**Rack feed drive for CNC routers**

**Who needs it**
- Builders of mid-size routers and cutting tables want one bolt-on drive for a horizontal axis.
- It is a closed-loop stepper with a 5:1 planetary gearbox, supplied with rack to match.

**Performance**
- 22 Nm rated at the output, 1,100 N along the rack, at feeds up to 6 m/min
- Rapid moves at 25 m/min
- 25 mm of travel per motor turn, as the controls are set
- Gearbox lost motion under 10 arcmin; feedback step 0.01 mm or finer
- Survives a stall at full motor torque
- No brake

**Fit**
- Carriage: four M8 threads around an opening for the output, 120 mm across by 54 mm high, centred 12 mm to the right of the output axis, seen from the rack side. Mesh adjustment at least ±5 mm.
- The rack's middle lies 47 mm in front of the carriage's mounting plane.
- Rack beam: M6 threads every 125 mm. Two 250 mm lengths per drive, which can be laid end to end.
- Gearbox and motor are also sold singly. Gearbox face: pilot 60 × 3 mm, four M6 on a 70 mm circle, shaft 20 × 40.5 mm with a 6 mm key. Motor face: our 86 mm frame, holes on a 69.6 mm square, pilot 60 mm, shaft 14 × 40 mm with a 5 mm key.
- The gearbox must also take motors with the same face and a plain 19 × 40 mm shaft.
- At most 350 mm long and 160 × 100 mm across, without cables; at most 9 kg without rack
- Driver: 48 V DC, 6 A a phase, 5 V differential encoder signals

**Environment**
- Indoors, in wood dust and chips. Gearbox IP65; motor closed against chips.

**Business**
- 3,000 a year, middle price
- We machine, cut gears, wind motors and assemble. Outside suppliers cover castings, forgings, mouldings, sheet metal, heat treatment, coatings, electronics and standard parts.

The designer's answer:

**What the rack does to the drive**

1. **Pinion size.** 25 mm per motor turn at 5:1 means 125 mm per pinion turn, so the pitch diameter is 125/π = 39.8 mm. The rated pull is 22 Nm / 19.9 mm = 1,100 N.

2. **Stall is the strength case.** An 8 Nm motor gives 8 × 5 × 0.97 = 39 Nm, or 1,950 N at the rack. Rated torque needs only 22 / (5 × 0.97) = 4.5 Nm from the motor.

3. **Helical teeth.** Straight teeth of module 1.25 give 125.7 mm a turn with 32 teeth, which is 0.5% off. Thirty teeth at 19.53° give 125.0 mm. The price is thrust: 690 N at stall, besides 750 N of parting force.

**Reaching a rack beyond the shaft end**

4. **Teeth ahead of the shaft.** With a 12 mm plate, the standard shaft ends 28.5 mm in front of the carriage plane, but a 20 mm wide rack begins at 37 mm. The pinion therefore grips the shaft with its hub and carries its teeth in front, over a 26 mm recess that hides the end screw. The hub is a 0.03 mm press fit, estimated to hold 120 Nm. Limits h6 and R6 can leave 0.011 mm, whose hold against rocking has to be worked out. Key, set screw and end screw back it up.

5. **Taper rollers, not balls.** The side load at stall is √(1,950² + 750²) = 2.09 kN, 67 mm ahead of the front load centre.
   - Two 25 mm ball bearings in the same room stand 22 mm apart. The front one would see 2.09 × 91/22 = 8.6 kN, against a static rating of about 6.5 kN.
   - Two 32005 taper rollers, back to back, have load centres 27 mm apart. The front one sees 2.09 × 94/27 = 7.3 kN, or 7.5 kN with the thrust's tilt, of 32 kN.

   A lock nut draws both cones onto a spacer ground for 0.05 mm of preload.

6. **Output shaft.** Carrier and shaft are one forging in 42CrMo4, tempered to 32 HRC. At the 20 mm step, 121 Nm / 785 mm³ = 154 MPa at stall; the R1.5 fillet is estimated to bear 260 MPa for good. The key seat runs out of the hub and sees about the same nominal stress, with sharper corners.

**A 5:1 stage within 10 arcmin**

7. **Tooth numbers.** Sun 18, three planets of 27, ring 72: 1 + 72/18 = 5. Module 0.8 puts the planets on an 18 mm radius. Each sun mesh carries 8 Nm / (3 × 7.2 mm) = 370 N at stall, and each pin twice that. Full sets of 2 mm needles carry the planets, and the pins are held at both ends.

8. **Lost motion.** The two meshes have 0.03 mm of play each and the needles 0.01 mm. At the carrier that is 0.04/18 rad = 7.6 arcmin. Flank grinding would be closer; hobbed teeth, matched in sets after hardening, leave 2.4 arcmin for tolerances.

9. **The ring is the barrel.** A toothed liner in an aluminium barrel would add another fit between teeth and bearings. Here the 80 mm steel ring has a ground socket at each end, and the aluminium end housings centre in them. It is broached in tempered steel and not quenched afterwards, so the teeth keep their shape.

**Joining two products sold singly**

10. **A 19 mm clamp bore with a sleeve.** Boring the input shaft to 14 mm would shut out the 19 mm motors. A slotted sleeve takes it down to 14 mm. Two M5 screws of about 9 kN each hold roughly 0.12 × 18 kN × 14 mm = 30 Nm, against 8 Nm. A key reaches them through two plugged holes in the adapter.

**Eight newton-metres in an 86 mm frame**

11. **Motor.** Eight poles face a 50-tooth rotor across 0.08 mm of air. This is estimated to give about 8 Nm at 6 A, to be tested. Both die-cast caps centre in the honed stator bore itself, because any other register would add error to that gap. Two 6202 bearings carry a non-magnetic shaft.

12. **Feedback.** A 1,000-line disc read in quadrature gives 4,000 counts per 25 mm, or 0.006 mm each.

**Dust, leads and mesh**

13. **Seals.** Lip seals close both gearbox shafts. O-rings of 1.5 mm lie in 1.2 mm gaps at the seams, squeezed 20%.

14. **Cables.** The motor cable has four cores of 0.75 mm² and the encoder cable six. Both leave through a slit rubber grommet under a moulded block whose ribs grip the sheaths, so plugs can be fitted beforehand.

15. **Plate.** Upright slots, 21 × 9 mm, give ±6 mm of mesh adjustment.

**Making 3,000 a year**
- Housings, shafts, sleeve and rings: turned; the shafts' bearing seats and the ring gear's sockets are then ground.
- Sun, planets and pinion: hobbed; rack: milled. Sun and planets get a thin case, the pinion's teeth are induction-hardened, and the rack stays soft and straight.
- Motor caps and cover: die-cast A380 with draft and cored pockets, machined only on working faces.
- Plate: laser-cut, then milled.
- Cable block and insulators: moulded in PA6-GF30; grommet: moulded in nitrile.
- Bought: bearings, needles, pins, seals, screws, laminations, magnets, winding wire, code disc, reader and connectors.

**Assembly and service**
1. Build the planet carrier and press the bearing cups into the output housing. Fit carrier, spacer, front cone, lock nut and seal.
2. Press on the pinion while an anvil still reaches the carrier's back.
3. Add the ring, then the adapter with input shaft and sun.
4. Build the motor, magnetise it closed, then fit the encoder, cover and cables.
5. Insert the sleeve, bolt on the motor, tighten the clamp and plug the holes.
6. Pass the plate over the pinion: 42.3 mm through a 45 mm hole.

To change a motor, open the plugs, slacken the clamp and remove four M5 screws.

**Check against the brief**
- 22 Nm and 1,100 N to 6 m/min: to be tested; the motor is estimated to hold it to 7.5 m/min.
- 25 m/min: needs 1,000 rpm at the motor; torque left there to be tested.
- 25 mm per motor turn: met, 125/5.
- Lost motion: 7.6 arcmin at nominal sizes; not shown with the tolerances of teeth, bores and needles, which must be added up before release.
- Feedback step: met, 0.006 mm.
- Stall: to be tested. The output bearings have ample room, 7.5 of 32 kN; the shaft's key seat, the pinion's press fit and the teeth of gears, pinion and soft rack are the doubtful places, which must be calculated first.
- No brake: none fitted.
- Carriage pattern and rack position: met, 120 × 54 mm, 12 mm to the right; 24.5 mm teeth centred at 47.25 mm cover the rack; adjustment ±6 mm.
- Rack: met, two lengths of 60 pitches with M6 holes 125 mm apart.
- Gearbox face: pilot, holes and key met. The shaft reaches 40.5 mm but is 20 mm thick only for 35 mm, up to the fillet before the lock nut's thread: the buyer must agree, or step and nut move inward.
- Motor face, 19 mm shafts: met; the input takes 42 mm of shaft.
- Size: met, 312 mm long, 140 × 86 mm across.
- Mass: about 8 kg, estimated; to be weighed.
- 48 V, 6 A and encoder signals: wound for 6 A; the encoder board's differential line driver is planned but not drawn; to be tested with the driver.
- Gearbox IP65: to be tested.
- Motor closed against chips: met, but it is not sealed against fine dust.
- Middle price: not costed; parts and labour are still to be priced.

**Weak spots still open**
- Tolerances could put the rotor an estimated 0.068 mm off centre in its 0.08 mm gap. Magnetic pull bends the shaft further, by an amount not yet calculated; the bearing seats need closer limits or the gap more width.
- About 3% of gearboxes may turn stiffly and need a thinner gear set, whose tooth thickness isn't fixed yet.
- The soft rack will wear before the pinion; its life is to be worked out, and may call for hardening.

design.py (build123d, millimetres) builds the pieces and their assembly, and ends with product, the parts list, where each made piece names the folder of its shop programs. Its other words: bodies: what moves as one, the first standing still; joins: how the copies of a body hold; joints: a tree, each at 0 in the pose drawn; couples: gears, screws, belts and cables; cables: drawn only; order: each copy with the way it comes from, and how far; show: about six seconds of the product at work; beside: lies by the product; part_of: the larger machine; in_place: wound, tied or threaded where it sits; yearly: how many are made in a year; spec: the ratings, loads, sizes and flows of such a product; drives: what moves each axis; tools: tool points with their payload; tolerances: datums, sizes and fits that matter, by piece. Part 1 of 3:

FILE: design.py
"""Rack drive for a CNC router axis: 86 mm closed-loop stepper, 5:1 planetary gearbox, plate and helical pinion.

Round pieces have their axis on z, pointing from the pinion to the motor, and the cable block is on their +x side.
A station is a distance along that axis from the gearbox's output face.
"""
import functools
import math

from build123d import *


AXIS_HEIGHT = 43
SLIP = 0.03  # off the shaft of a spigot or a sliding seat
TIGHT = 0.01  # on a bearing journal, k5
SEAM = 0.3  # broken edge where two housings meet
LEAD_IN = 0.5
PITCH = {2.5: 0.45, 3: 0.5, 4: 0.7, 5: 0.8, 6: 1, 12: 1.5, 25: 1}
FINE_THREADS = (12, 25)
TAP_DRILL = {2.5: 2.05, 3: 2.5, 4: 3.3, 5: 4.2, 6: 5, 12: 10.5, 25: 24}
CLEAR = {2.5: 2.7, 3: 3.4, 4: 4.5, 5: 5.5, 6: 6.6}
DRILL_POINT = 140
QUARTERS = (0, 90, 180, 270)

# Barrel
BARREL_D = 80
HOUSING_L, RING_L, ADAPTER_L = 23, 51, 41
RING_AT = HOUSING_L
ADAPTER_AT = RING_AT + RING_L
MOTOR_AT = ADAPTER_AT + ADAPTER_L
SPIGOT_D, SPIGOT_L, SPIGOT_PLAY = 72, 14, 0.01  # H6/js6, which centres the sun on the carrier
SPIGOT_SWELL = 0.02  # off the output housing's spigot, which the pressed-in rear cup widens by as much
SOCKET_L = SPIGOT_L + 0.5
# Each O-ring lies on a smaller nose of its spigot: it clears the screw holes and is squeezed only beyond them
REGISTER_L, SEAL_BORE_D, SEAL_BORE_FROM, NOSE_PLAY = 9.5, 70.5, 11, 0.1
O_RING_BORE, O_RING_CORD = 68, 1.5
O_GROOVE_D, O_GROOVE_FROM, O_GROOVE_W = 68.1, 10.9, 2
BARREL_SCREW_FROM_SEAM = 6.5
BARREL_SCREW_L, BARREL_SCREW_SUNK, BARREL_SINK_D = 10, 0.1, 10.8
BARREL_TAP, BARREL_DRILL = 7.5, 8.8  # depths under the spigot's face

# Planetary stage, 1 + 72 / 18 = 5
MODULE, PRESSURE_ANGLE = 0.8, 20
SUN_TEETH, PLANET_TEETH, RING_TEETH = 18, 27, 72
RATIO = 1 + RING_TEETH / SUN_TEETH
# A gear works grinds the flanks after hardening; here they are hobbed to size, and sun and planets are matched in sets
BACKLASH = 0.015  # off each tooth: 5.7 arcmin at the output, and 7.6 with the needles' play
ORBIT = MODULE * (SUN_TEETH + PLANET_TEETH) / 2
PLANET_ANGLES = (0, 120, 240)
PLANET_AT, PLANET_W = 44, 15
PIN_D, PIN_L, PIN_OVER = 8, 26, 0.01  # ISO 8734 pins are ground to m6, over their nominal size
NEEDLE_D, NEEDLE_L, NEEDLES, NEEDLE_PLAY = 2, 14.8, 15, 0.01
PLANET_BORE = PIN_D + PIN_OVER + 2 * NEEDLE_D + NEEDLE_PLAY
THRUST_D, THRUST_T, END_PLAY = 14, 0.5, 0.2
SUN_W, SUN_SHANK_D, SUN_SHANK_L, SUN_PRESS = 16.5, 12, 12, 0.03
SUN_KNURL_L, SUN_RELIEF_D, SUN_RELIEF_W = 3, 11.4, 1  # the ground end of the shank centres it and holds 34 Nm; a knurl bites in behind
OUTPUT_TURN = 15

# Output face of an 80 mm round-flange gearbox: pilot 60 h7, four M6 on 70, shaft 20 h6 with a DIN 6885 key
PILOT_D, PILOT_L, FACE_CHAMFER = 60, 3, 1.5
FACE_CIRCLE, FACE_TAP, FACE_DRILL = 70, 12, 15
FACE_ANGLES = (45, 135, 225, 315)
SHAFT_D, SHAFT_OUT, SHAFT_SHOULDER = 20, 40.5, 4.5
SHAFT_STEP, SHAFT_FILLET = 4, 1.5  # 154 MPa at stall, of 260 that the fillet bears for good
SHAFT_TAP, SHAFT_DRILL = 18, 21
KEY_W, KEY_L, KEY_FROM_END, KEY_SEAT, KEY_ROOF = 6, 25, 4, 3.5, 2.8

# Output bearings and seal. Two taper rollers 32005 stand back to back, their load centres 27 apart:
# the overhung pinion puts 4.2 kN on the front one at rated pull and 7.5 kN at stall, of 32 kN static.
OUT_BEARING, OUT_CUP = (25, 47, 15), (37.4, 11.5, 16)  # cup: small bore, width, angle
OUT_CONE_RIBS = (32, 37.5)
OUT_SEAL = (40, 52, 7)
OUT_SHOULDER_AT, OUT_SHOULDER_L, OUT_SHOULDER_BORE = 19, 4, 41  # DIN 5418: room for both cages, which stand proud of the cups
OUT_SEAT_D = OUT_BEARING[1] - 0.05  # R6: the aluminium grips the cups up to 108 C
REAR_CUP_AT = OUT_SHOULDER_AT + OUT_SHOULDER_L
# A lock nut, tightened to 80 Nm, draws both cones onto a spacer. This is ground to suit its pair of bearings, shorter than
# their gap as pressed in by the preload, which outlasts a warm housing. The seal runs on the nut
PRELOAD = 0.05
SPACER = (25.1, 30, OUT_SHOULDER_L - PRELOAD)
SPACER_BLANK = 4.9  # before grinding: the bearings' width tolerances (ISO 492) and press fits only ever widen the gap
SPACER_AT = REAR_CUP_AT - SPACER[2]
NUT_THREAD, NUT_D, NUT_TO = 25, OUT_SEAL[0], SPACER_AT - OUT_BEARING[2]
NUT_L = NUT_TO + SHAFT_SHOULDER
NUT_HOLE_CIRCLE, NUT_HOLE_D, NUT_HOLE_DEPTH = 33, 4, 4  # for a pin wrench
RELIEF_AT, RELIEF_D, RELIEF_R = 3, 23.6, 1.5
# Circlips to DIN 471 and DIN 472: groove diameter, thickness, diameter of the free edge, groove width
CLIP_30, CLIP_55 = (28.6, 1.5, 35, 1.6), (58, 2, 49, 2.15)

# Carrier
CARRIER_D = 50
CARRIER_FROM, CARRIER_FLOOR = REAR_CUP_AT + OUT_BEARING[2], PLANET_AT - THRUST_T
CARRIER_WEB = CARRIER_FLOOR - CARRIER_FROM
CARRIER_TOP = PLANET_AT + PLANET_W + THRUST_T + END_PLAY
PLANET_POCKET_D, SUN_POCKET_D = 24.6, 21
CARRIER_SCREW_HEAD = 8.96  # ISO 10642 M4
PILLAR_RADIUS, PILLAR_ANGLES, PILLAR_TAP, PILLAR_DRILL = 19, (60, 180, 300), 8, 11
CARRIER_PLATE_BORE, CARRIER_SINK_D = 22, 9.2
PIN_PRESS = 0.02

# Adapter; the neck cleans up just under the flats of the square bar
ADAPTER_CORNERS_D, ADAPTER_EDGE, NECK_D, NECK_L = 109, 0.5, 79.9, 8.5
# Adapter's inside, by depth from the ring's seam
CARRIER_ROOM_D, CARRIER_ROOM_TO = 51, -7.5
IN_BEARING, IN_SEAL = (30, 55, 13), (30, 42, 7)
IN_SEAL_FROM, IN_SEAL_LIP_D = -6, 36
IN_BEARING_FROM, IN_SHOULDER_BORE = 3, 49
CLAMP_ROOM_FROM = 21
MOTOR_TAP, MOTOR_DRILL = 12, 15
# Screw plugs to DIN 908, M12 x 1.5, whose collars tighten on the floor of a counterbore
PLUG_L, PLUG_COLLAR_D, PLUG_COLLAR_L, PLUG_KEY = 12, 17, 3, 6
PLUG_SEAT_D, PLUG_TAP, PLUG_DRILL = 17.5, 19, 22

# Input shaft and sleeve, by station
NOSE_AT, NOSE_D, NOSE_TO = PLANET_AT + SUN_W, 20, 67
IN_BEARING_AT = ADAPTER_AT + IN_BEARING_FROM
IN_COLLAR_AT, IN_COLLAR_D, IN_COLLAR_L = IN_BEARING_AT + IN_BEARING[2], 36, 2
CLAMP_AT, CLAMP_L, CLAMP_D, CLAMP_NECK_D = 98, 13, 44, 24
INPUT_END = CLAMP_AT + CLAMP_L
INPUT_BORE, INPUT_BORE_FROM = 19, 73
SLIT_W, SLIT_L = 1.5, 18
CLAMP_SCREW_AT, CLAMP_SCREW_OFFSET, CLAMP_SEAT, CLAMP_COUNTERBORE = CLAMP_AT + CLAMP_L / 2, 14.5, 6, 9
SLEEVE_L, SLEEVE_RIM_D, SLEEVE_RIM_L, SLEEVE_SLOT = 30, 22, 1, 5.2

# Plate
PLATE_W, PLATE_H, PLATE_T, PLATE_CORNER, PLATE_EDGE, PLATE_OFFSET = 140, 86, 12, 2, 0.8, -12
PLATE_HOLE_D, PLATE_RECESS = 45, 3.5  # lets the pinion through
PLATE_COUNTERBORE_D, PLATE_COUNTERBORE = 11, 6.5
SLOT_W, SLOT_L, SLOT_ACROSS, SLOT_HIGH = 9, 21, 120, 54  # for M8 screws into the carriage

# Pinion and racks: 125 mm a turn
RACK_MODULE, HELIX, PINION_TEETH, PINION_BACKLASH = 1.25, 19.53, 30, 0.06
PINION_PITCH_D = RACK_MODULE * PINION_TEETH / math.cos(math.radians(HELIX))
PINION_D = PINION_PITCH_D + 2 * RACK_MODULE
PINION_AT, PINION_W, PINION_L, HUB_D = -71.5, 24.5, 55, 34
TOOTH_CHAMFER, HUB_CHAMFER = 0.8, 1
PINION_RECESS_D, PINION_RECESS = 26, 30.5
PINION_PRESS = 0.03  # the hub is warmed and drawn on; the fit alone holds 120 Nm of torque and 160 Nm of rocking
SET_SCREW_FROM_HUB_END, SET_SCREW_L, SET_SCREW_SINK_D = 15, 6, 7.2
COLLAR_D, COLLAR_BORE, COLLAR_CHAMFER = 32, 20.1, 1
COLLAR_L = -SHAFT_SHOULDER - PINION_AT - PINION_L
END_WASHER_D, END_WASHER_T = 25, 6
# The racks are cut to the pinion's module
RACK_W, RACK_H = 20, 20
RACK_L = 250
RACK_END_GAP = 0.15  # each end is milled this much short, so that a joint can be set to pitch
RACK_PITCH = math.pi * PINION_PITCH_D / PINION_TEETH
RACK_GAPS = round(RACK_L / RACK_PITCH) + 1
RACK_HOLES, RACK_DOWEL, RACK_HOLE_HEIGHT, RACK_DOWEL_D = (62.5, 187.5), 32, 8, 5.7
RACK_HOLE_CHAMFER = 0.5
RACK_COUNTERBORE_D, RACK_COUNTERBORE = 11, 6.5
RACK_PLACES = ((-92, -91, 1.5), (-54.5, -27, -0.5))

FRAME, FLANGE_T, FLANGE_CORNER = 86, 10, 4
MOUNT_SQUARE, MOUNT_HOLE_D, MOUNT_WASHER = 69.6, 6.5, (5.3, 9, 1)
MOTOR_PILOT_D, MOTOR_PILOT_L = 60, 1.6
MOTOR_SHAFT_D, MOTOR_SHAFT_OUT, MOTOR_SHAFT_TAP, MOTOR_SHAFT_DRILL = 14, 40, 10, 13
MOTOR_KEY_W, MOTOR_KEY_L, MOTOR_KEY_FROM_END, MOTOR_KEY_SEAT = 5, 25, 2, 3

# Motor body, by depth from its face
CAP_L, STACK_L, COVER_L, DOME = 17, 64, 24.5, 3
REAR_CAP_FROM = CAP_L + STACK_L
COVER_FROM = REAR_CAP_FROM + CAP_L
NOTCH, NOTCH_ROOT, NOTCH_EDGE = 30, 5.5, 3
TIE_SPOT, TIE_POCKET_D, TIE_POCKET, TIE_L = (-25, 38.5), 9, 4, 90
COVER_SPOT, COVER_POCKET, COVER_SCREW_L = (25, 38.5), 3, 30
# Inside of the castings
OUTSIDE_DRAFT, INSIDE_DRAFT, STOCK, CAST_BLEND = 1.2, 3, 0.5, 0.8
CAP_ROOM_D, CAP_FLOOR, COVER_WALL = 80, 3.5, 2.5
MOTOR_BEARING = (15, 35, 11)
CAP_SPIGOT_L, CAP_SPIGOT_PLAY = 1.5, 0.02  # a full ring, which bears on all 48 teeth of the stator
BOSS_POCKETS, BOSS_POCKET_RADIUS, BOSS_POCKET_W, BOSS_POCKET_DEPTH, BOSS_POCKET_ARC = 8, 21.5, 3.6, 10, 29
MOTOR_BEARING_FROM, BEARING_RELIEF_D, BEARING_RELIEF, SHAFT_HOLE_D = 2, 29, 1, 17
PILOT_POCKET = (22, 27, 60)  # inner radius, outer radius, arc
WAVE_WASHER, WAVES, WAVE_GAP, WAVE_HEIGHT = (27, 32, 0.4), 3, 1.5, 1.8  # presses with about 45 N
WAVE_RECESS_D, ROTOR_FLOAT = 32.2, 0.4  # a shoulder round the washer stops the rotor while the code disc is still 0.4 clear
REAR_BEARING_FROM = COVER_FROM - CAP_FLOOR - WAVE_GAP - MOTOR_BEARING[2]
LOBE_POCKET_W, CORE_DRAFT, COVER_THREAD = 5, 1, 9
LIP_W, LIP_H, LIP_PLAY = 2.5, 2, 0.3

# Stator, rotor and windings
ROTOR_D, ROTOR_TEETH, POLES, POLE_TEETH = 50, 50, 8, 6
AIR_GAP = 0.08  # between the ground rotor and the honed bore: 8 Nm at 6 A
STATOR_BORE = ROTOR_D + 2 * AIR_GAP
POLE_ANGLES = tuple(360 / POLES * k for k in range(POLES))
YOKE_APOTHEM, POLE_W, SHOE_BACK, SLOT_MOUTH = 35, 9, 28, 2.6
GROOVE_W, GROOVE_DEPTH = 1.8, 1.2
CUP_L, MAGNET_L, MAGNET_D, ROTOR_SEAT_D, ROTOR_COLLAR_D = 13.5, 2.5, 46, 17, 20
ROTOR_FLAT, CUP_EYE_D, CUP_EYE_RADIUS = 7.7, 3, 14  # the flat clocks each cup, and the eye shows which way up it lies
STACK_PITCH = 2 * CUP_L + MAGNET_L
ROTOR_FROM = CAP_L + STACK_L / 2 - STACK_PITCH
LINER, LINER_PLAY, LINER_DEPTH, INSULATOR_T = 1, 0.05, 3, 1.2
LINED = LINER + LINER_PLAY
INSULATOR_APOTHEM, INSULATOR_H, CHEEK_FROM, CHEEK_W, CHEEK_H, PLASTIC_DRAFT = 36, 9, 27.4, 19.8, 8, 0.7
PEG_D, PEG_H, PEG_RADIUS, PEG_ANGLES = 1.4, 2.6, 35.1, (90, 180, 270)
COIL_FROM, COIL_DEEP, COIL_BUILD = 29.1, 4.8, 6
COIL_TAIL, WIRE_D, PAPER = (32.5, 4), 0.9, 0.25
BOARD_T, RING_BOARD = 1.6, (54, 77)
RING_BOARD_FROM = REAR_CAP_FROM + INSULATOR_H
LEAD_RADIUS, LEAD_PADS = 36.3, (-4, 0, 4, 8)  # B-, A-, A+, B+
LEAD_RELIEF_W, LEAD_RELIEF = 22, 2  # the insulator's wall is lower under the leads' tips
TAIL_HOLE_D, LEAD_HOLE_D, PEG_HOLE_D = 1.1, 1.4, 1.6

# Encoder
POST_SPOTS, POST_D, POST_H = ((22, 18), (-22, -18)), 7, 3
ENCODER_BOARD_FROM = COVER_FROM + POST_H
ENCODER_BOARD_D, ENCODER_BOARD_FLAT, ENCODER_BOARD_SLOT = 68, 30, 14
READER_FROM, READER_SIZE, READER_GAP, READER_THROAT = 13, (13, 12, 10), (4, 1.8), 6.5
READER_PINS, READER_PIN_D, READER_HOLE_D = [((k - 1.5) * 2.54, -23) for k in range(4)], 0.5, 0.9
DISC_D, DISC_T, DISC_BORE, DISC_FROM = 36, 0.5, 12, 107.1
DISC_HUB_D, DISC_HUB_L, DISC_NOSE_L, TAIL_D, TAIL_SEAT_D = 18, 7, 1.3, 8, 10
DISC_HUB_FROM = DISC_FROM + DISC_T - DISC_NOSE_L  # against a shoulder of the shaft
MOTOR_SHAFT_END, CENTRE_HOLE_D = 115, 3
# Header and plug to JST PH, 2 mm pitch, from the row of pins
HEADER_AT, HEADER_PINS, HEADER_HOLE_D = (23.7, -5.5), [2 * (k - 2.5) for k in range(6)], 0.75
HEADER_SIZE, HEADER_PLUG, HEADER_MOUTH, HEADER_BOTTOM, HEADER_WALL = (7.6, 13.9, 4.8), (7, 12.9, 3.7), 6.25, 1.25, 0.5
BEAD_SPOTS, BEAD_L, BEAD_W, BEAD_H = ((3.5, -4), (3.5, 4)), 1.5, 1.2, 0.3

# Cable block
BLOCK_FROM, BLOCK_L, BLOCK_W, BLOCK_SEAT = 81.5, 35.5, 40, 42.3
BLOCK_BASE_H, BLOCK_H, BLOCK_SIDE_SLOPE, BLOCK_REAR_SLOPE, BLOCK_WALL = 7, 12, 6, 7, 2
BLOCK_SCREWS, BLOCK_SCREW_OFFSET, BLOCK_RECESS_D, BLOCK_SCREW_L = (88.5, 109.5), 15.5, 6.4, 12
BLOCK_TAP, SEAT_MARGIN, SEAT_CORNER, WINDOW_DEPTH = 8, 1.5, 5, 6
CABLE_D, CABLE_OFFSET, CABLE_RADIUS = 6, 5.5, 46.5
# Grommet
BLOCK_FRONT_WALL, GROMMET_L, GROMMET_W, GROMMET_H, GROMMET_FLANGE = 3, 3.4, 20, 8.5, 1.2
GROMMET_SQUEEZE, GROMMET_HOLE_D, GROMMET_SLIT = 0.5, 5.7, 1
# Cord grip: the block's front screws draw two ribs into each sheath, which lies on the grommet's saddle
GRIP_RIBS, GRIP_RIB_W, GRIP_PINCH, SADDLE_L = (7, 10.6), 1.6, 1.2, 7.2
SADDLE_T = CABLE_RADIUS - CABLE_D / 2 - BLOCK_SEAT
# Lead notches, open at the seam of rear cap and cover. The cap's lays the winding board's lead holes bare
CAP_NOTCH_FROM, CAP_NOTCH_OFFSET, CAP_NOTCH_W, CAP_NOTCH_DEPTH = 31.5, 2, 19, 4.5
COVER_NOTCH_L, COVER_NOTCH_W, LEAD_NOTCH_CORNER = 10.5, 23, 3.5


def polar(radius, angle):
    return radius * math.cos(math.radians(angle)), radius * math.sin(math.radians(angle))


def turned_by(point, angle):
    c, s = polar(1, angle)
    return point[0] * c - point[1] * s, point[0] * s + point[1] * c


def pinwheel(spot):
    return [turned_by(spot, a) for a in QUARTERS]


def lean(height, angle):
    return height * math.tan(math.radians(angle))


def broken(contour):
    """(diameter, z) corners of a turned contour; a third number chamfers that corner."""
    corners = []
    for k, (d, z, *chamfer) in enumerate(contour):
        if not chamfer:
            corners.append((d, z))
            continue
        for other in (contour[k - 1], contour[(k + 1) % len(contour)]):
            way = Vector((other[0] - d) / 2, other[1] - z).normalized() * chamfer[0]
            corners.append((d + 2 * way.X, z + way.Y))
    return corners


def placed(contour, start, way):
    """The contour laid from this z, running up (1) or down (-1)."""
    return [(d, start + way * z, *chamfer) for d, z, *chamfer in contour]


def section(*contour):
    """Half section of a round piece, for revolving about z."""
    return Plane.XZ * Face(Wire.make_polygon([(d / 2, z) for d, z in broken(contour)]))


def band(inner, outer, start, length):
    return section((inner, start), (outer, start), (outer, start + length), (inner, start + length))


def tapped(size, thread, drilled):
    """A blind tapped hole that goes down from the origin."""
    core = TAP_DRILL[size]
    point = lean(core / 2, 90 - DRILL_POINT / 2)
    return Solid.revolve(section((0, 1), (size, 1), (size, -thread), (core, -thread), (core, -drilled), (0, -drilled - point)), 360, Axis.Z)


def radial(angle, radius, z, offset=0):
    """A plane on the side of a round piece, facing outward."""
    return Plane((*turned_by((radius, offset), angle), z), x_dir=(0, 0, 1), z_dir=(*polar(1, angle), 0))


def flank(teeth, module, thinning, inner, outer, helix=0, steps=4):
    """(radius, angle from the tooth's middle) up one involute flank, between two heights in modules."""
    stretch = 1 / math.cos(math.radians(helix))
    pitch = module * stretch * teeth / 2
    pressure = math.atan(math.tan(math.radians(PRESSURE_ANGLE)) * stretch)
    base = pitch * math.cos(pressure)
    half = math.pi / (2 * teeth) - thinning / (2 * pitch) + math.tan(pressure) - pressure
    root, tip = pitch - inner * module, pitch + outer * module
    start = max(root, base)
    radii = [root] * (root < base) + [start + (tip - start) * k / steps for k in range(steps + 1)]
    rolls = [math.acos(min(base / r, 1)) for r in radii]
    return [(r, math.degrees(half - math.tan(a) + a)) for r, a in zip(radii, rolls)]


def gear_outline(teeth, side):
    """A wheel with one tooth centred on +x."""
    edges = []
    for k in range(teeth):
        middle = 360 / teeth * k
        up, down = [polar(r, middle - a) for r, a in side], [polar(r, middle + a) for r, a in side[::-1]]
        after = polar(side[0][0], middle + 360 / teeth - side[0][1])
        edges += [Edge.make_spline(up), Edge.make_line(up[-1], down[0]), Edge.make_spline(down), Edge.make_line(down[-1], after)]
    return Face(Wire(edges))


def ring_teeth():
    """Corners of the ring gear's toothed bore, with one gap centred on +x."""
    side = flank(RING_TEETH, MODULE, -BACKLASH, 0.9, 1.25, steps=6)
    outline = [(r, -a) for r, a in side] + side[::-1]
    return [polar(r, 360 / RING_TEETH * k + a) for k in range(RING_TEETH) for r, a in outline]


# ---------------------------------------------------------------- gearbox

# Both spigots and both sockets, from their seam
SPIGOT = [(SPIGOT_D - SPIGOT_PLAY, 0), (SPIGOT_D - SPIGOT_PLAY, REGISTER_L - 0.2), (SEAL_BORE_D - NOSE_PLAY, O_GROOVE_FROM - LEAD_IN), (SEAL_BORE_D - NOSE_PLAY, SPIGOT_L, SEAM)]
SOCKET = [(SPIGOT_D, 0, LEAD_IN), (SPIGOT_D, REGISTER_L), (SEAL_BORE_D, SEAL_BORE_FROM), (SEAL_BORE_D, SOCKET_L, LEAD_IN)]
HOUSING_END = HOUSING_L + SPIGOT_L
HOUSING_NOSE = [(OUT_SEAL[1], -PILOT_L, LEAD_IN), (PILOT_D - SLIP, -PILOT_L, LEAD_IN), (PILOT_D - SLIP, 0), (BARREL_D, 0, FACE_CHAMFER), (BARREL_D, HOUSING_L, SEAM)]
HOUSING_SPIGOT_D = SPIGOT_D - SPIGOT_PLAY - SPIGOT_SWELL
HOUSING_SPIGOT = placed([(HOUSING_SPIGOT_D, z) for _, z in SPIGOT[:2]] + SPIGOT[2:], HOUSING_L, 1)
HOUSING_REAR_SEAT = [(OUT_SEAT_D, HOUSING_END, LEAD_IN), (OUT_SEAT_D, REAR_CUP_AT)]
HOUSING_BORE = [(OUT_SHOULDER_BORE, REAR_CUP_AT), (OUT_SHOULDER_BORE, OUT_SHOULDER_AT), (OUT_SEAT_D, OUT_SHOULDER_AT),
                (OUT_SEAT_D, OUT_SEAL[2] - PILOT_L, LEAD_IN), (OUT_SEAL[1], OUT_SEAL[2] - PILOT_L)]


def make_output_housing():
    with BuildPart() as housing:
        revolve(section(*HOUSING_NOSE, *HOUSING_SPIGOT, *HOUSING_REAR_SEAT, *HOUSING_BORE))
        revolve(band(O_GROOVE_D, BARREL_D, HOUSING_L + O_GROOVE_FROM, O_GROOVE_W), mode=Mode.SUBTRACT)
        with Locations(*[Location((*polar(FACE_CIRCLE / 2, a), 0), (180, 0, 0)) for a in FACE_ANGLES]):
            add(tapped(6, FACE_TAP, FACE_DRILL), mode=Mode.SUBTRACT)
        with Locations(*[radial(a, SPIGOT_D / 2, HOUSING_L + BARREL_SCREW_FROM_SEAM) for a in QUARTERS]):
            add(tapped(5, BARREL_TAP, BARREL_DRILL), mode=Mode.SUBTRACT)
    return housing.part


RING_TIP_D = MODULE * (RING_TEETH - 1.8)
RING_SCREWS = (BARREL_SCREW_FROM_SEAM, RING_L - BARREL_SCREW_FROM_SEAM)


def make_ring_gear():
    with BuildPart() as ring:
        revolve(section((BARREL_D, 0, SEAM), (BARREL_D, RING_L, SEAM), *placed(SOCKET, RING_L, -1),
                        (RING_TIP_D - 1, RING_L - SOCKET_L), (RING_TIP_D - 1, SOCKET_L), *SOCKET[::-1]))
        with BuildSketch():  # the teeth are broached in tempered steel where a gear works shapes and nitrides them
            Polygon(*ring_teeth(), align=None)
        extrude(amount=RING_L, mode=Mode.SUBTRACT)
        with Locations(*[radial(a, BARREL_D / 2, z) for a in QUARTERS for z in RING_SCREWS]):
            CounterSinkHole(CLEAR[5] / 2, BARREL_SINK_D / 2, (BARREL_D - SPIGOT_D) / 2 + 1, 90)
    return ring.part


CONE_TOP_D = BARREL_D * math.sqrt(2) + 2
CONE_TO = NECK_L + (CONE_TOP_D - NECK_D) / 2
ADAPTER_OUTSIDE = [*placed(SPIGOT, 0, -1)[::-1], (NECK_D, 0, SEAM), (NECK_D, NECK_L), (CONE_TOP_D, CONE_TO)]
ADAPTER_BORE = [(MOTOR_PILOT_D, ADAPTER_L, SEAM), (MOTOR_PILOT_D, CLAMP_ROOM_FROM), (IN_BEARING[1], CLAMP_ROOM_FROM, LEAD_IN),
                (IN_BEARING[1], IN_BEARING_FROM), (IN_SHOULDER_BORE, IN_BEARING_FROM), (IN_SHOULDER_BORE, IN_SEAL_FROM + IN_SEAL[2]),
                (IN_SEAL[1], IN_SEAL_FROM + IN_SEAL[2], LEAD_IN), (IN_SEAL[1], IN_SEAL_FROM), (IN_SEAL_LIP_D, IN_SEAL_FROM), (IN_SEAL_LIP_D, CARRIER_ROOM_TO)]
ADAPTER_RECESS = [(CARRIER_ROOM_D, CARRIER_ROOM_TO), (CARRIER_ROOM_D, -SPIGOT_L, LEAD_IN)]
MOUNT_SPOTS = pinwheel((MOUNT_SQUARE / 2, MOUNT_SQUARE / 2))
CLAMP_SIDES = (0, 180)


def make_adapter():
    with BuildPart() as adapter:
        with BuildSketch(Plane.XY.offset(-SPIGOT_L)):
            Rectangle(BARREL_D, BARREL_D)
            Circle(ADAPTER_CORNERS_D / 2, mode=Mode.INTERSECT)
        extrude(amount=SPIGOT_L + ADAPTER_L)
        chamfer(adapter.edges().group_by(Axis.Z)[-1], ADAPTER_EDGE)
        revolve(section(*ADAPTER_OUTSIDE, (CONE_TOP_D, ADAPTER_L), *ADAPTER_BORE, *ADAPTER_RECESS), mode=Mode.INTERSECT)
        revolve(band(IN_BEARING[1] - 1, CLIP_55[0], IN_BEARING_FROM + IN_BEARING[2], CLIP_55[3]), mode=Mode.SUBTRACT)
        revolve(band(O_GROOVE_D, BARREL_D, -O_GROOVE_FROM - O_GROOVE_W, O_GROOVE_W), mode=Mode.SUBTRACT)
        with Locations(*[radial(a, SPIGOT_D / 2, -BARREL_SCREW_FROM_SEAM) for a in QUARTERS]):
            add(tapped(5, BARREL_TAP, BARREL_DRILL), mode=Mode.SUBTRACT)
        with Locations(*[(x, y, ADAPTER_L) for x, y in MOUNT_SPOTS]):
            add(tapped(5, MOTOR_TAP, MOTOR_DRILL), mode=Mode.SUBTRACT)
        # Plugged holes for the key of the clamp screws
        with Locations(*[radial(a, BARREL_D / 2, CLAMP_SCREW_AT - ADAPTER_AT, CLAMP_SCREW_OFFSET) for a in CLAMP_SIDES]):
            add(tapped(12, PLUG_TAP, PLUG_DRILL), mode=Mode.SUBTRACT)
            Hole(PLUG_SEAT_D / 2, PLUG_COLLAR_L)
    return adapter.part


JOURNAL_D = OUT_BEARING[0] + 2 * TIGHT  # m6
SHAFT_GROUND_D = SHAFT_D - 0.01  # h6
CARRIER_SHAFT = [(SHAFT_GROUND_D, -SHAFT_OUT, 1), (SHAFT_GROUND_D, -SHAFT_STEP), (NUT_THREAD, -SHAFT_STEP, LEAD_IN), (NUT_THREAD, RELIEF_AT - LEAD_IN),
                 (JOURNAL_D, RELIEF_AT + LEAD_IN), (JOURNAL_D, CARRIER_FROM), (CARRIER_D, CARRIER_FROM, LEAD_IN)]
KEY_AT = -SHAFT_OUT + KEY_FROM_END + KEY_L / 2


def make_carrier():
    with BuildPart() as carrier:
        revolve(section((0, -SHAFT_OUT), *CARRIER_SHAFT, (CARRIER_D, CARRIER_TOP), (0, CARRIER_TOP)))
        fillet(carrier.edges().filter_by(GeomType.CIRCLE).filter_by_position(Axis.Z, -SHAFT_STEP, -SHAFT_STEP).sort_by(SortBy.RADIUS)[0], SHAFT_FILLET)
        with Locations((0, 0, RELIEF_AT)):
            Torus(RELIEF_D / 2 + RELIEF_R, RELIEF_R, mode=Mode.SUBTRACT)
        with BuildSketch(Plane.XY.offset(CARRIER_FLOOR)):
            Circle(SUN_POCKET_D / 2)
            with PolarLocations(ORBIT, len(PLANET_ANGLES)):
                Circle(PLANET_POCKET_D / 2)
                Rectangle(CARRIER_D, PLANET_POCKET_D, align=(Align.MIN, Align.CENTER))
        extrude(amount=CARRIER_TOP, mode=Mode.SUBTRACT)
        with Locations(*[(*polar(ORBIT, a), CARRIER_FLOOR) for a in PLANET_ANGLES]):
            Hole((PIN_D - PIN_PRESS) / 2, CARRIER_WEB)
        with Locations(*[(*polar(PILLAR_RADIUS, a), CARRIER_TOP) for a in PILLAR_ANGLES]):
            add(tapped(4, PILLAR_TAP, PILLAR_DRILL), mode=Mode.SUBTRACT)
        with BuildSketch(radial(0, SHAFT_D / 2 - KEY_SEAT, KEY_AT)):
            SlotOverall(KEY_L, KEY_W)
        extrude(amount=KEY_W, mode=Mode.SUBTRACT)
        with Locations(Location((0, 0, -SHAFT_OUT), (180, 0, 0))):
            add(tapped(6, SHAFT_TAP, SHAFT_DRILL), mode=Mode.SUBTRACT)
    return carrier.part


def make_bearing_spacer():
    return plain_ring(*SPACER)


def make_lock_nut():
    with BuildPart() as nut:
        revolve(section((NUT_THREAD, 0, SEAM), (NUT_D, 0, LEAD_IN), (NUT_D, NUT_L, SEAM), (NUT_THREAD, NUT_L, SEAM)))
        with Locations(*[Location((*polar(NUT_HOLE_CIRCLE / 2, a), 0), (180, 0, 0)) for a in QUARTERS]):
            Hole(NUT_HOLE_D / 2, NUT_HOLE_DEPTH)
    return nut.part


def make_carrier_plate():
    with BuildPart() as plate:
        revolve(section((CARRIER_PLATE_BORE, 0), (CARRIER_D, 0), (CARRIER_D, CARRIER_WEB, LEAD_IN), (CARRIER_PLATE_BORE, CARRIER_WEB, LEAD_IN)))
        with Locations(*[(*polar(ORBIT, a), CARRIER_WEB) for a in PLANET_ANGLES]):
            Hole((PIN_D - PIN_PRESS) / 2)
        with Locations(*[(*polar(PILLAR_RADIUS, a), CARRIER_WEB) for a in PILLAR_ANGLES]):
            CounterSinkHole(CLEAR[4] / 2, CARRIER_SINK_D / 2, counter_sink_angle=90)
    return plate.part


PLANET_D, SUN_D = MODULE * (PLANET_TEETH + 2), MODULE * (SUN_TEETH + 2)


def make_planet():
    with BuildPart() as planet:
        extrude(gear_outline(PLANET_TEETH, flank(PLANET_TEETH, MODULE, BACKLASH, 1.25, 1)), PLANET_W, dir=(0, 0, 1))
        revolve(section((PLANET_BORE, 0, SEAM), (PLANET_D + 0.1, 0, SEAM), (PLANET_D + 0.1, PLANET_W, SEAM), (PLANET_BORE, PLANET_W, SEAM)), mode=Mode.INTERSECT)
    return planet.part


def make_sun():
    shank, end = SUN_SHANK_D + SUN_PRESS, SUN_W + SUN_SHANK_L
    with BuildPart() as sun:
        extrude(gear_outline(SUN_TEETH, flank(SUN_TEETH, MODULE, BACKLASH, 1.25, 1)), end, dir=(0, 0, 1))
        revolve(section((0, 0), (SUN_D + 0.1, 0, LEAD_IN), (SUN_D + 0.1, SUN_W), (shank, SUN_W), (shank, end, LEAD_IN), (0, end)), mode=Mode.INTERSECT)
        revolve(band(SUN_RELIEF_D, SUN_D, SUN_W + SUN_KNURL_L, SUN_RELIEF_W), mode=Mode.SUBTRACT)
    return sun.part


IN_JOURNAL_D = IN_BEARING[0] + TIGHT
INPUT_FRONT = [(NOSE_D, NOSE_AT, LEAD_IN), (NOSE_D, NOSE_TO), (IN_JOURNAL_D, NOSE_TO, LEAD_IN), (IN_JOURNAL_D, IN_COLLAR_AT), (IN_COLLAR_D, IN_COLLAR_AT)]
INPUT_HEAD = [(IN_COLLAR_D, CLAMP_AT), (CLAMP_D, CLAMP_AT, LEAD_IN), (CLAMP_D, INPUT_END, LEAD_IN)]
INPUT_INSIDE = [(INPUT_BORE, INPUT_END, SEAM), (INPUT_BORE, INPUT_BORE_FROM), (SUN_SHANK_D, INPUT_BORE_FROM), (SUN_SHANK_D, NOSE_AT, SEAM)]
CLAMP_NECK_AT = IN_COLLAR_AT + IN_COLLAR_L


def make_input_shaft():
    with BuildPart() as shaft:
        revolve(section(*INPUT_FRONT, *INPUT_HEAD, *INPUT_INSIDE))
        revolve(band(CLIP_30[0], IN_COLLAR_D, IN_BEARING_AT - CLIP_30[3], CLIP_30[3]), mode=Mode.SUBTRACT)
        revolve(band(CLAMP_NECK_D, CLAMP_D, CLAMP_NECK_AT, CLAMP_AT - CLAMP_NECK_AT), mode=Mode.SUBTRACT)
        with Locations((0, 0, INPUT_END)):
            Box(SLIT_W, CLAMP_D + 2, 2 * SLIT_L, mode=Mode.SUBTRACT)
        for side in CLAMP_SIDES:
            for start, d, length in ((CLAMP_SEAT, CLAMP_COUNTERBORE, CLAMP_D), (0, CLEAR[5], CLAMP_D), (0, 5, -CLAMP_D)):
                with BuildSketch(radial(side, start, CLAMP_SCREW_AT, CLAMP_SCREW_OFFSET)):
                    Circle(d / 2)
                extrude(amount=length, mode=Mode.SUBTRACT)
    return shaft.part


SLEEVE_END = SLEEVE_L + SLEEVE_RIM_L
SLEEVE_OUTSIDE = [(INPUT_BORE - SLIP, 0, LEAD_IN), (INPUT_BORE - SLIP, SLEEVE_L), (SLEEVE_RIM_D, SLEEVE_L), (SLEEVE_RIM_D, SLEEVE_END)]


def make_sleeve():
    with BuildPart() as sleeve:
        revolve(section((MOTOR_SHAFT_D, 0), *SLEEVE_OUTSIDE, (MOTOR_SHAFT_D, SLEEVE_END, LEAD_IN)))
        Box(SLEEVE_SLOT, SLEEVE_RIM_D, SLEEVE_END, align=(Align.CENTER, Align.MIN, Align.MIN), mode=Mode.SUBTRACT)
    return sleeve.part


# ---------------------------------------------------------------- plate, pinion, racks

SLOT_SPOTS = [(PLATE_OFFSET + i * SLOT_ACROSS / 2, j * SLOT_HIGH / 2) for i in (-1, 1) for j in (-1, 1)]


def make_plate():
    with BuildPart() as plate:
        with BuildSketch():
            with Locations((PLATE_OFFSET, 0)):
                RectangleRounded(PLATE_W, PLATE_H, PLATE_CORNER)
            with Locations(*SLOT_SPOTS):
                SlotOverall(SLOT_L, SLOT_W, rotation=90, mode=Mode.SUBTRACT)
        extrude(amount=PLATE_T)
        chamfer([edge for face in plate.faces().filter_by(Plane.XY) for edge in face.outer_wire().edges()], PLATE_EDGE)
        revolve(section((0, 0), (PLATE_HOLE_D, 0), (PLATE_HOLE_D, PLATE_T - PLATE_RECESS), (PILOT_D, PLATE_T - PLATE_RECESS),
                        (PILOT_D, PLATE_T - SEAM), (PILOT_D + 2 * SEAM, PLATE_T), (0, PLATE_T)), mode=Mode.SUBTRACT)
        with Locations(*[Location((*polar(FACE_CIRCLE / 2, a), 0), (180, 0, 0)) for a in FACE_ANGLES]):
            CounterBoreHole(CLEAR[6] / 2, PLATE_COUNTERBORE_D / 2, PLATE_COUNTERBORE)
    return plate.part


PINION_BORE = SHAFT_GROUND_D - PINION_PRESS  # R6
SET_SCREW_Z = PINION_L - SET_SCREW_FROM_HUB_END


def keyway(play=0):
    """The hub's keyway to DIN 6885, on +x; without play it is JS9."""
    return Pos((SHAFT_D / 2 + KEY_ROOF) / 2, 0) * Face.make_rect(SHAFT_D / 2 + KEY_ROOF, KEY_W + play)


def make_pinion():
    outline = gear_outline(PINION_TEETH, flank(PINION_TEETH, RACK_MODULE, PINION_BACKLASH, 1.25, 1, HELIX))
    twist = -math.degrees(lean(PINION_W, HELIX) / (PINION_PITCH_D / 2))  # left hand
    with BuildPart() as pinion:
        add(Solid.extrude_linear_with_rotation(outline, (0, 0, 0), (0, 0, PINION_W), twist))
        for end, way in ((0, 1), (PINION_W, -1)):
            revolve(section(*placed([(PINION_D - 4 * TOOTH_CHAMFER, -TOOTH_CHAMFER), (PINION_D + 2 * TOOTH_CHAMFER, -TOOTH_CHAMFER),
                                     (PINION_D + 2 * TOOTH_CHAMFER, 2 * TOOTH_CHAMFER)], end, way)), mode=Mode.SUBTRACT)
        revolve(section((0, PINION_W), (HUB_D + 2 * LEAD_IN, PINION_W), (HUB_D, PINION_W + LEAD_IN), (HUB_D, PINION_L, HUB_CHAMFER), (0, PINION_L)))
        revolve(section((0, 0), (PINION_RECESS_D, 0), (PINION_RECESS_D, PINION_RECESS), (PINION_BORE, PINION_RECESS), (PINION_BORE, PINION_L - LEAD_IN),
                        (PINION_BORE + 2 * LEAD_IN, PINION_L), (0, PINION_L)), mode=Mode.SUBTRACT)
        extrude(keyway(), PINION_L, dir=(0, 0, 1), mode=Mode.SUBTRACT)
        with Locations(radial(90, HUB_D / 2, SET_SCREW_Z)):
            CounterSinkHole(6 / 2, SET_SCREW_SINK_D / 2, HUB_D / 2, 90)
    return pinion.part


def make_pinion_collar():
    """Bears on the lock nut; its chamfer clears the shaft's fillet."""
    with BuildPart() as collar:
        revolve(section((COLLAR_BORE, 0, COLLAR_CHAMFER), (COLLAR_D, 0), (COLLAR_D, COLLAR_L), (COLLAR_BORE, COLLAR_L, COLLAR_CHAMFER)))
        extrude(keyway(SLIP), COLLAR_L, dir=(0, 0, 1), mode=Mode.SUBTRACT)
    return collar.part


def make_end_washer():
    return plain_ring(CLEAR[6], END_WASHER_D, END_WASHER_T)


RACK_ENDS = (RACK_END_GAP, RACK_L - RACK_END_GAP)


def make_rack():
    """Along x, teeth up; right-hand teeth, and ends milled along a gap so that racks follow each other in pitch."""
    skew, slope = lean(RACK_W / 2, HELIX), math.tan(math.radians(PRESSURE_ANGLE)) / math.cos(math.radians(HELIX))
    line = RACK_H - RACK_MODULE
    gap = [(side * (RACK_PITCH / 4 + h * slope), line + h) for side, h in ((-1, -1.25 * RACK_MODULE), (1, -1.25 * RACK_MODULE), (1, RACK_MODULE), (-1, RACK_MODULE))]
    with BuildPart() as rack:
        with BuildSketch():
            Polygon(*[(x - skew, -RACK_W / 2) for x in RACK_ENDS], *[(x + skew, RACK_W / 2) for x in RACK_ENDS[::-1]], align=None)
        extrude(amount=RACK_H)
        with BuildSketch(Plane.XZ.offset(RACK_W / 2)):
            with Locations(*[(k * RACK_PITCH - skew, 0) for k in range(RACK_GAPS)]):
                Polygon(*gap, align=None)
        extrude(amount=math.hypot(2 * skew, RACK_W), dir=Vector(2 * skew, RACK_W, 0).normalized(), mode=Mode.SUBTRACT)
        with Locations(Plane.XZ.offset(RACK_W / 2)):
            with Locations(*[(x, RACK_HOLE_HEIGHT) for x in RACK_HOLES]):
                CounterBoreHole(CLEAR[6] / 2, RACK_COUNTERBORE_D / 2, RACK_COUNTERBORE)
            with Locations((RACK_DOWEL, RACK_HOLE_HEIGHT)):
                Hole(RACK_DOWEL_D / 2)
        chamfer(rack.faces().sort_by(Axis.Y)[-1].edges().filter_by(GeomType.CIRCLE), RACK_HOLE_CHAMFER)
    return rack.part


# ---------------------------------------------------------------- motor

def frame_outline(inset=0):
    """The motor's square with its four notched corners."""
    half, notch = FRAME / 2 - inset, NOTCH - inset
    with BuildSketch() as outline:
        Rectangle(2 * half, 2 * notch)
        Rectangle(2 * notch, 2 * half)
        fillet([v for v in outline.vertices() if max(abs(v.X), abs(v.Y)) < notch + 0.1], NOTCH_ROOT + inset)
        fillet([v for v in outline.vertices() if max(abs(v.X), abs(v.Y)) > half - 0.01], NOTCH_EDGE - inset)
    return outline.face()


def frame_taper(start, end):
    """The outline drafted from full size at start."""
    return [Pos(Z=start) * frame_outline(), Pos(Z=end) * frame_outline(lean(abs(end - start), OUTSIDE_DRAFT))]


def cap_room(mouth, floor):
    """The hollow of an end cap, drafted from its mouth to its floor."""
    return section((0, mouth), (CAP_ROOM_D, mouth), (CAP_ROOM_D - 2 * lean(abs(floor - mouth), INSIDE_DRAFT), floor, CAST_BLEND), (0, floor))


def bearing_boss(floor, top):
    """An end cap's boss, which reaches into the stator's bore. Pockets core it out to a seat wall and a spigot ring, tied by ribs."""
    way, outside = math.copysign(1, top - floor), STATOR_BORE + 2 * STOCK
    root = outside + 2 * lean(abs(top - floor), OUTSIDE_DRAFT)
    with BuildPart() as pocket:
        for depth, blend in ((0, 0), (BOSS_POCKET_DEPTH - LEAD_IN, 0), (BOSS_POCKET_DEPTH, LEAD_IN)):
            with BuildSketch(Plane.XY.offset(top - way * depth)):
                SlotArc(Edge.make_circle(BOSS_POCKET_RADIUS, end_angle=BOSS_POCKET_ARC), BOSS_POCKET_W - 2 * (lean(depth, INSIDE_DRAFT) + blend))
        loft(ruled=True)
    with BuildPart() as boss:
        revolve(section((0, floor), (root + 2 * CAST_BLEND, floor), (root, floor + way * CAST_BLEND), (outside, top), (0, top)))
        with PolarLocations(0, BOSS_POCKETS):
            add(pocket.part, mode=Mode.SUBTRACT)
    return boss.part


def cored_seat(top, bottom):
    mouth = MOTOR_BEARING[1] - 2 * STOCK
    return section((0, top), (mouth, top), (mouth - 2 * lean(abs(top - bottom), 2 * CORE_DRAFT), bottom, CAST_BLEND), (0, bottom))


def lobe_pockets(spot, mouth, floor):
    """Cores out the four corner lobes that carry no long screw."""
    reach, angle = math.hypot(*spot), math.degrees(math.atan2(spot[1], spot[0]))
    with BuildPart() as pockets:
        with BuildSketch(Plane.XY.offset(mouth)):
            with PolarLocations(reach - LOBE_POCKET_W, 4, angle):
                SlotCenterToCenter(2 * LOBE_POCKET_W, LOBE_POCKET_W)
        extrude(amount=floor - mouth, taper=2 * CORE_DRAFT)
    return pockets.part


def core_pins(spots, d, root, tip):
    """Tapered pins of the die, d across at their root, for holes that are drilled to size afterwards."""
    pin = Solid.revolve(section((0, root), (d, root), (d - 2 * lean(abs(tip - root), CORE_DRAFT), tip), (0, tip)), 360, Axis.Z)
    return Compound([Pos(x, y) * pin for x, y in spots])


def front_cap_pins():
    return core_pins(pinwheel(TIE_SPOT), CLEAR[4] - STOCK, CAP_L + STOCK, -STOCK) + core_pins(MOUNT_SPOTS, MOUNT_HOLE_D - STOCK, FLANGE_T, -STOCK)


def rear_cap_pins():
    return core_pins(pinwheel(TIE_SPOT), TAP_DRILL[4] - 0.1, -STOCK, CAP_L)


def cover_pins():
    rear = COVER_L - COVER_POCKET
    return core_pins(pinwheel(COVER_SPOT), CLEAR[3] + 2 * lean(rear, CORE_DRAFT), 0, rear)


def open_pocket(spot, d):
    """A screw head's pocket that opens to the motor's side."""
    with BuildSketch() as pocket:
        with Locations((spot[0], spot[1] + d / 2)):
            SlotCenterToCenter(d, d, rotation=90)
    return pocket.face()

@functools.cache
def front_cap_casting():
    top, nose = CAP_L + CAP_SPIGOT_L + STOCK, -MOTOR_PILOT_L - STOCK
    shrink, pilot = lean(FLANGE_T + STOCK, OUTSIDE_DRAFT), MOTOR_PILOT_D + 2 * STOCK
    with BuildPart() as cap:
        with BuildSketch(Plane.XY.offset(FLANGE_T)):
            RectangleRounded(FRAME, FRAME, FLANGE_CORNER)
        with BuildSketch(Plane.XY.offset(-STOCK)):
            RectangleRounded(FRAME - 2 * shrink, FRAME - 2 * shrink, FLANGE_CORNER - shrink)
        loft()
        loft(frame_taper(FLANGE_T, CAP_L + STOCK))
        revolve(section((0, nose), (pilot, nose), (pilot + STOCK, -STOCK), (0, -STOCK)))
        revolve(cap_room(CAP_L + STOCK, CAP_FLOOR), mode=Mode.SUBTRACT)
        add(lobe_pockets(COVER_SPOT, CAP_L + STOCK, CAP_FLOOR + 1), mode=Mode.SUBTRACT)
        add(front_cap_pins(), mode=Mode.SUBTRACT)
        add(bearing_boss(CAP_FLOOR, top))
        revolve(cored_seat(top, MOTOR_BEARING_FROM + STOCK), mode=Mode.SUBTRACT)
        inner, outer, arc = PILOT_POCKET
        for angle in QUARTERS:
            pocket = section((2 * inner - STOCK, nose), (2 * outer + STOCK, nose), (2 * outer, 0, LEAD_IN), (2 * inner, 0, LEAD_IN))
            revolve(pocket.rotate(Axis.Z, angle - arc / 2), revolution_arc=arc, mode=Mode.SUBTRACT)
    return cap.part


CAP_SPIGOT_D = STATOR_BORE - CAP_SPIGOT_PLAY
OVER_CORNERS = math.ceil(FRAME * math.sqrt(2))
FRONT_CAP_FACE = [(MOTOR_PILOT_D - SLIP, -MOTOR_PILOT_L, SEAM), (MOTOR_PILOT_D - SLIP, 0), (OVER_CORNERS, 0)]
FRONT_CAP_SEAT = [(MOTOR_BEARING[1], CAP_L + CAP_SPIGOT_L, LEAD_IN), (MOTOR_BEARING[1], MOTOR_BEARING_FROM), (BEARING_RELIEF_D, MOTOR_BEARING_FROM),
                  (BEARING_RELIEF_D, MOTOR_BEARING_FROM - BEARING_RELIEF), (SHAFT_HOLE_D, MOTOR_BEARING_FROM - BEARING_RELIEF), (SHAFT_HOLE_D, -MOTOR_PILOT_L)]


def make_front_cap():
    with BuildPart() as cap:
        add(front_cap_casting())
        revolve(section(*FRONT_CAP_FACE, (OVER_CORNERS, CAP_L), (CAP_SPIGOT_D, CAP_L), (CAP_SPIGOT_D, CAP_L + CAP_SPIGOT_L, SEAM), *FRONT_CAP_SEAT), mode=Mode.INTERSECT)
        with BuildSketch():
            with PolarLocations(0, 4):
                add(open_pocket(TIE_SPOT, TIE_POCKET_D))
        extrude(amount=TIE_POCKET, mode=Mode.SUBTRACT)
        with Locations(*pinwheel(TIE_SPOT)):
            Hole(CLEAR[4] / 2)
        with Locations(*MOUNT_SPOTS):
            Hole(MOUNT_HOLE_D / 2)
    return cap.part


ROTOR_STOP = CAP_L - CAP_FLOOR - WAVE_GAP + ROTOR_FLOAT


@functools.cache
def rear_cap_casting():
    floor, top, lip = CAP_L - CAP_FLOOR, -CAP_SPIGOT_L - STOCK, CAP_ROOM_D - LIP_PLAY
    with BuildPart() as cap:
        loft(frame_taper(-STOCK, CAP_L))
        revolve(cap_room(-STOCK, floor), mode=Mode.SUBTRACT)
        add(lobe_pockets(COVER_SPOT, -STOCK, CAP_L - COVER_THREAD), mode=Mode.SUBTRACT)
        add(rear_cap_pins(), mode=Mode.SUBTRACT)
        add(bearing_boss(floor, top))
        revolve(cored_seat(top, ROTOR_STOP - STOCK), mode=Mode.SUBTRACT)
        slope = 2 * lean(LIP_H, 2 * INSIDE_DRAFT)
        revolve(section((lip, CAP_L), (lip - slope, CAP_L + LIP_H), (lip - 2 * LIP_W + slope, CAP_L + LIP_H), (lip - 2 * LIP_W, CAP_L)))
        with Locations(*[(x, y, CAP_L) for x, y in POST_SPOTS]):
            Cone(POST_D / 2, POST_D / 2 - lean(POST_H, 2 * INSIDE_DRAFT), POST_H, align=(Align.CENTER, Align.CENTER, Align.MIN))
    return cap.part


REAR_CAP_SEAT = [(MOTOR_BEARING[1], -CAP_SPIGOT_L, LEAD_IN), (MOTOR_BEARING[1], ROTOR_STOP), (WAVE_RECESS_D, ROTOR_STOP),
                 (WAVE_RECESS_D, CAP_L - CAP_FLOOR), (SHAFT_HOLE_D, CAP_L - CAP_FLOOR)]


def block_seat(start, screws):
    """What is milled for the cable block from a casting that begins at this depth: its seat and two M3 holes."""
    with BuildPart() as cut:
        with BuildSketch(radial(0, BLOCK_SEAT, BLOCK_FROM + (BLOCK_L - SEAT_CORNER) / 2 - start)):
            RectangleRounded(BLOCK_L + 2 * SEAT_MARGIN + SEAT_CORNER, BLOCK_W + 2 * SEAT_MARGIN, SEAT_CORNER)
        extrude(amount=2)
        with BuildSketch(*[radial(0, BLOCK_SEAT, screws - start, side * BLOCK_SCREW_OFFSET) for side in (-1, 1)]):
            Circle(3 / 2)
        extrude(amount=-BLOCK_TAP)
    return cut.part


def make_rear_cap():
    end = CAP_L + POST_H + 1
    with BuildPart() as cap:
        add(rear_cap_casting())
        revolve(section((OVER_CORNERS, end), (OVER_CORNERS, 0), (CAP_SPIGOT_D, 0), (CAP_SPIGOT_D, -CAP_SPIGOT_L, SEAM), *REAR_CAP_SEAT, (SHAFT_HOLE_D, end)), mode=Mode.INTERSECT)
        with Locations(*pinwheel(TIE_SPOT)):
            Hole(4 / 2)
        with Locations(*[(x, y, CAP_L) for x, y in pinwheel(COVER_SPOT)]):
            Hole(3 / 2, COVER_THREAD)
        with Locations(*[(x, y, CAP_L + POST_H) for x, y in POST_SPOTS]):
            Hole(2.5 / 2, POST_H + CAP_FLOOR)
        add(block_seat(REAR_CAP_FROM, BLOCK_SCREWS[0]), mode=Mode.SUBTRACT)
        with BuildSketch(Plane.XY.offset(CAP_L - CAP_NOTCH_DEPTH)):
            with Locations((CAP_NOTCH_FROM, CAP_NOTCH_OFFSET)):
                RectangleRounded(FRAME / 2, CAP_NOTCH_W, LEAD_NOTCH_CORNER, align=(Align.MIN, Align.CENTER))
        extrude(amount=CAP_NOTCH_DEPTH + LIP_H, mode=Mode.SUBTRACT)
    return cap.part


def dome(d, rim, rise):
    with BuildSketch(Plane.XZ) as half:
        with BuildLine():
            TangentArc((0, rim + rise), (d / 2, rim), tangent=(1, 0))
            Polyline((d / 2, rim), (0, rim), (0, rim + rise))
        make_face()
    return half.sketch


def cover_pocket():
    with BuildSketch() as pocket:
        with Locations((COVER_SPOT[0] + TIE_POCKET_D / 2, COVER_SPOT[1] + TIE_POCKET_D / 2)):
            RectangleRounded(2 * TIE_POCKET_D, 2 * TIE_POCKET_D, 3)
    return pocket.face()


@functools.cache
def cover_casting():
    roof = COVER_L - COVER_WALL
    with BuildPart() as cover:
        loft(frame_taper(0, COVER_L))
        fillet(cover.edges().group_by(Axis.Z)[-1], 1.2)
        chamfer(cover.edges().group_by(Axis.Z)[0], LEAD_IN)
        revolve(dome(CAP_ROOM_D, COVER_L, DOME))
        revolve(cap_room(0, roof), mode=Mode.SUBTRACT)
        revolve(dome(CAP_ROOM_D - 6, roof, DOME), mode=Mode.SUBTRACT)
        with BuildSketch(Plane.XY.offset(COVER_L - COVER_POCKET)):
            with PolarLocations(0, 4):
                add(cover_pocket())
        extrude(amount=COVER_POCKET, taper=-INSIDE_DRAFT, mode=Mode.SUBTRACT)
        add(lobe_pockets(TIE_SPOT, 0, roof), mode=Mode.SUBTRACT)
        add(cover_pins(), mode=Mode.SUBTRACT)
    return cover.part


def make_encoder_cover():
    with BuildPart() as cover:
        add(cover_casting())
        add(block_seat(COVER_FROM, BLOCK_SCREWS[1]), mode=Mode.SUBTRACT)
        with BuildSketch(radial(0, BLOCK_SEAT, 0)):
            RectangleRounded(2 * COVER_NOTCH_L, COVER_NOTCH_W, LEAD_NOTCH_CORNER)
        extrude(amount=-WINDOW_DEPTH, mode=Mode.SUBTRACT)
    return cover.part


BLOCK_SCREW_SPOTS = [(depth - BLOCK_FROM, side * BLOCK_SCREW_OFFSET) for depth in BLOCK_SCREWS for side in (-1, 1)]


def block_layer(z, front, rear, side):
    return Pos((front + BLOCK_L - rear) / 2, 0, z) * Face.make_rect(BLOCK_L - front - rear, BLOCK_W - 2 * side)


def grip_ribs():
    """They hang from the block's roof, each with an arch over either cable."""
    edge = CABLE_RADIUS - BLOCK_SEAT - GRIP_PINCH
    with BuildPart() as ribs:
        with BuildSketch(Plane.XY.offset(edge)):
            with Locations(*[(x, 0) for x in GRIP_RIBS]):
                Rectangle(GRIP_RIB_W, BLOCK_W)
        extrude(amount=BLOCK_H - edge, taper=-1)
        with BuildSketch(Plane.YZ):
            with Locations(*[(side * CABLE_OFFSET, edge - 0.2) for side in (-1, 1)]):
                Circle(CABLE_D / 2 + 0.2)
        extrude(amount=BLOCK_L, mode=Mode.SUBTRACT)
    return ribs.part


@functools.cache
def block_core():
    """The lead room under the cable block's roof, the grommet's notch and the four screw holes."""
    wall, roof, boss = BLOCK_WALL, BLOCK_H - BLOCK_WALL, BLOCK_RECESS_D / 2 + 1.3
    slope = lean(BLOCK_BASE_H, 1.5)
    with BuildPart() as hollow:
        loft([block_layer(0, BLOCK_FRONT_WALL, wall, wall), block_layer(BLOCK_BASE_H - 1, BLOCK_FRONT_WALL + slope, wall + slope, wall + slope),
              block_layer(roof, BLOCK_FRONT_WALL + 2 * slope, BLOCK_REAR_SLOPE + 0.6, BLOCK_SIDE_SLOPE + 0.6)], ruled=True)
        with BuildSketch():
            with Locations(*[(x, y + math.copysign(boss, y)) for x, y in BLOCK_SCREW_SPOTS]):
                SlotCenterToCenter(2 * boss, 2 * boss, rotation=90)
        extrude(amount=BLOCK_H, taper=-1, mode=Mode.SUBTRACT)
        add(grip_ribs(), mode=Mode.SUBTRACT)
        with BuildSketch(Plane.YZ.offset(-1)):
            Trapezoid(GROMMET_W + 2 * slope, GROMMET_H - GROMMET_SQUEEZE, 88.5, align=(Align.CENTER, Align.MIN))
        extrude(amount=BLOCK_FRONT_WALL + 2)
        with Locations(*BLOCK_SCREW_SPOTS):
            Cone(CLEAR[3] / 2 + slope, CLEAR[3] / 2, BLOCK_BASE_H, align=(Align.CENTER, Align.CENTER, Align.MIN))
    return hollow.part


@functools.cache
def block_outside():
    slope = lean(BLOCK_BASE_H, 1)
    with BuildPart() as block:
        loft([block_layer(0, 0, 0, 0), block_layer(BLOCK_BASE_H, slope, slope, slope), block_layer(BLOCK_H, 2 * slope, BLOCK_REAR_SLOPE, BLOCK_SIDE_SLOPE)], ruled=True)
        with BuildSketch(Plane.XY.offset(BLOCK_BASE_H)):
            with Locations(*[(x, y + math.copysign(BLOCK_RECESS_D / 2, y)) for x, y in BLOCK_SCREW_SPOTS]):
                SlotCenterToCenter(BLOCK_RECESS_D, BLOCK_RECESS_D, rotation=90)
        extrude(amount=BLOCK_H, taper=-1, mode=Mode.SUBTRACT)
    return block.part


def make_cable_block():
    """Lies on its seat, x along the motor; its front wall squeezes the grommet, and its ribs clamp both cables."""
    with BuildPart() as block:
        add(block_outside())
        add(block_core(), mode=Mode.SUBTRACT)
    return block.part


def grommet_holes():
    with BuildPart() as holes:
        with BuildSketch():
            with Locations(*[(side * CABLE_OFFSET, CABLE_RADIUS - BLOCK_SEAT) for side in (-1, 1)]):
                Circle(GROMMET_HOLE_D / 2)
                Rectangle(GROMMET_SLIT, GROMMET_H, align=(Align.CENTER, Align.MIN))
        extrude(amount=GROMMET_FLANGE + GROMMET_L)
    return holes.part
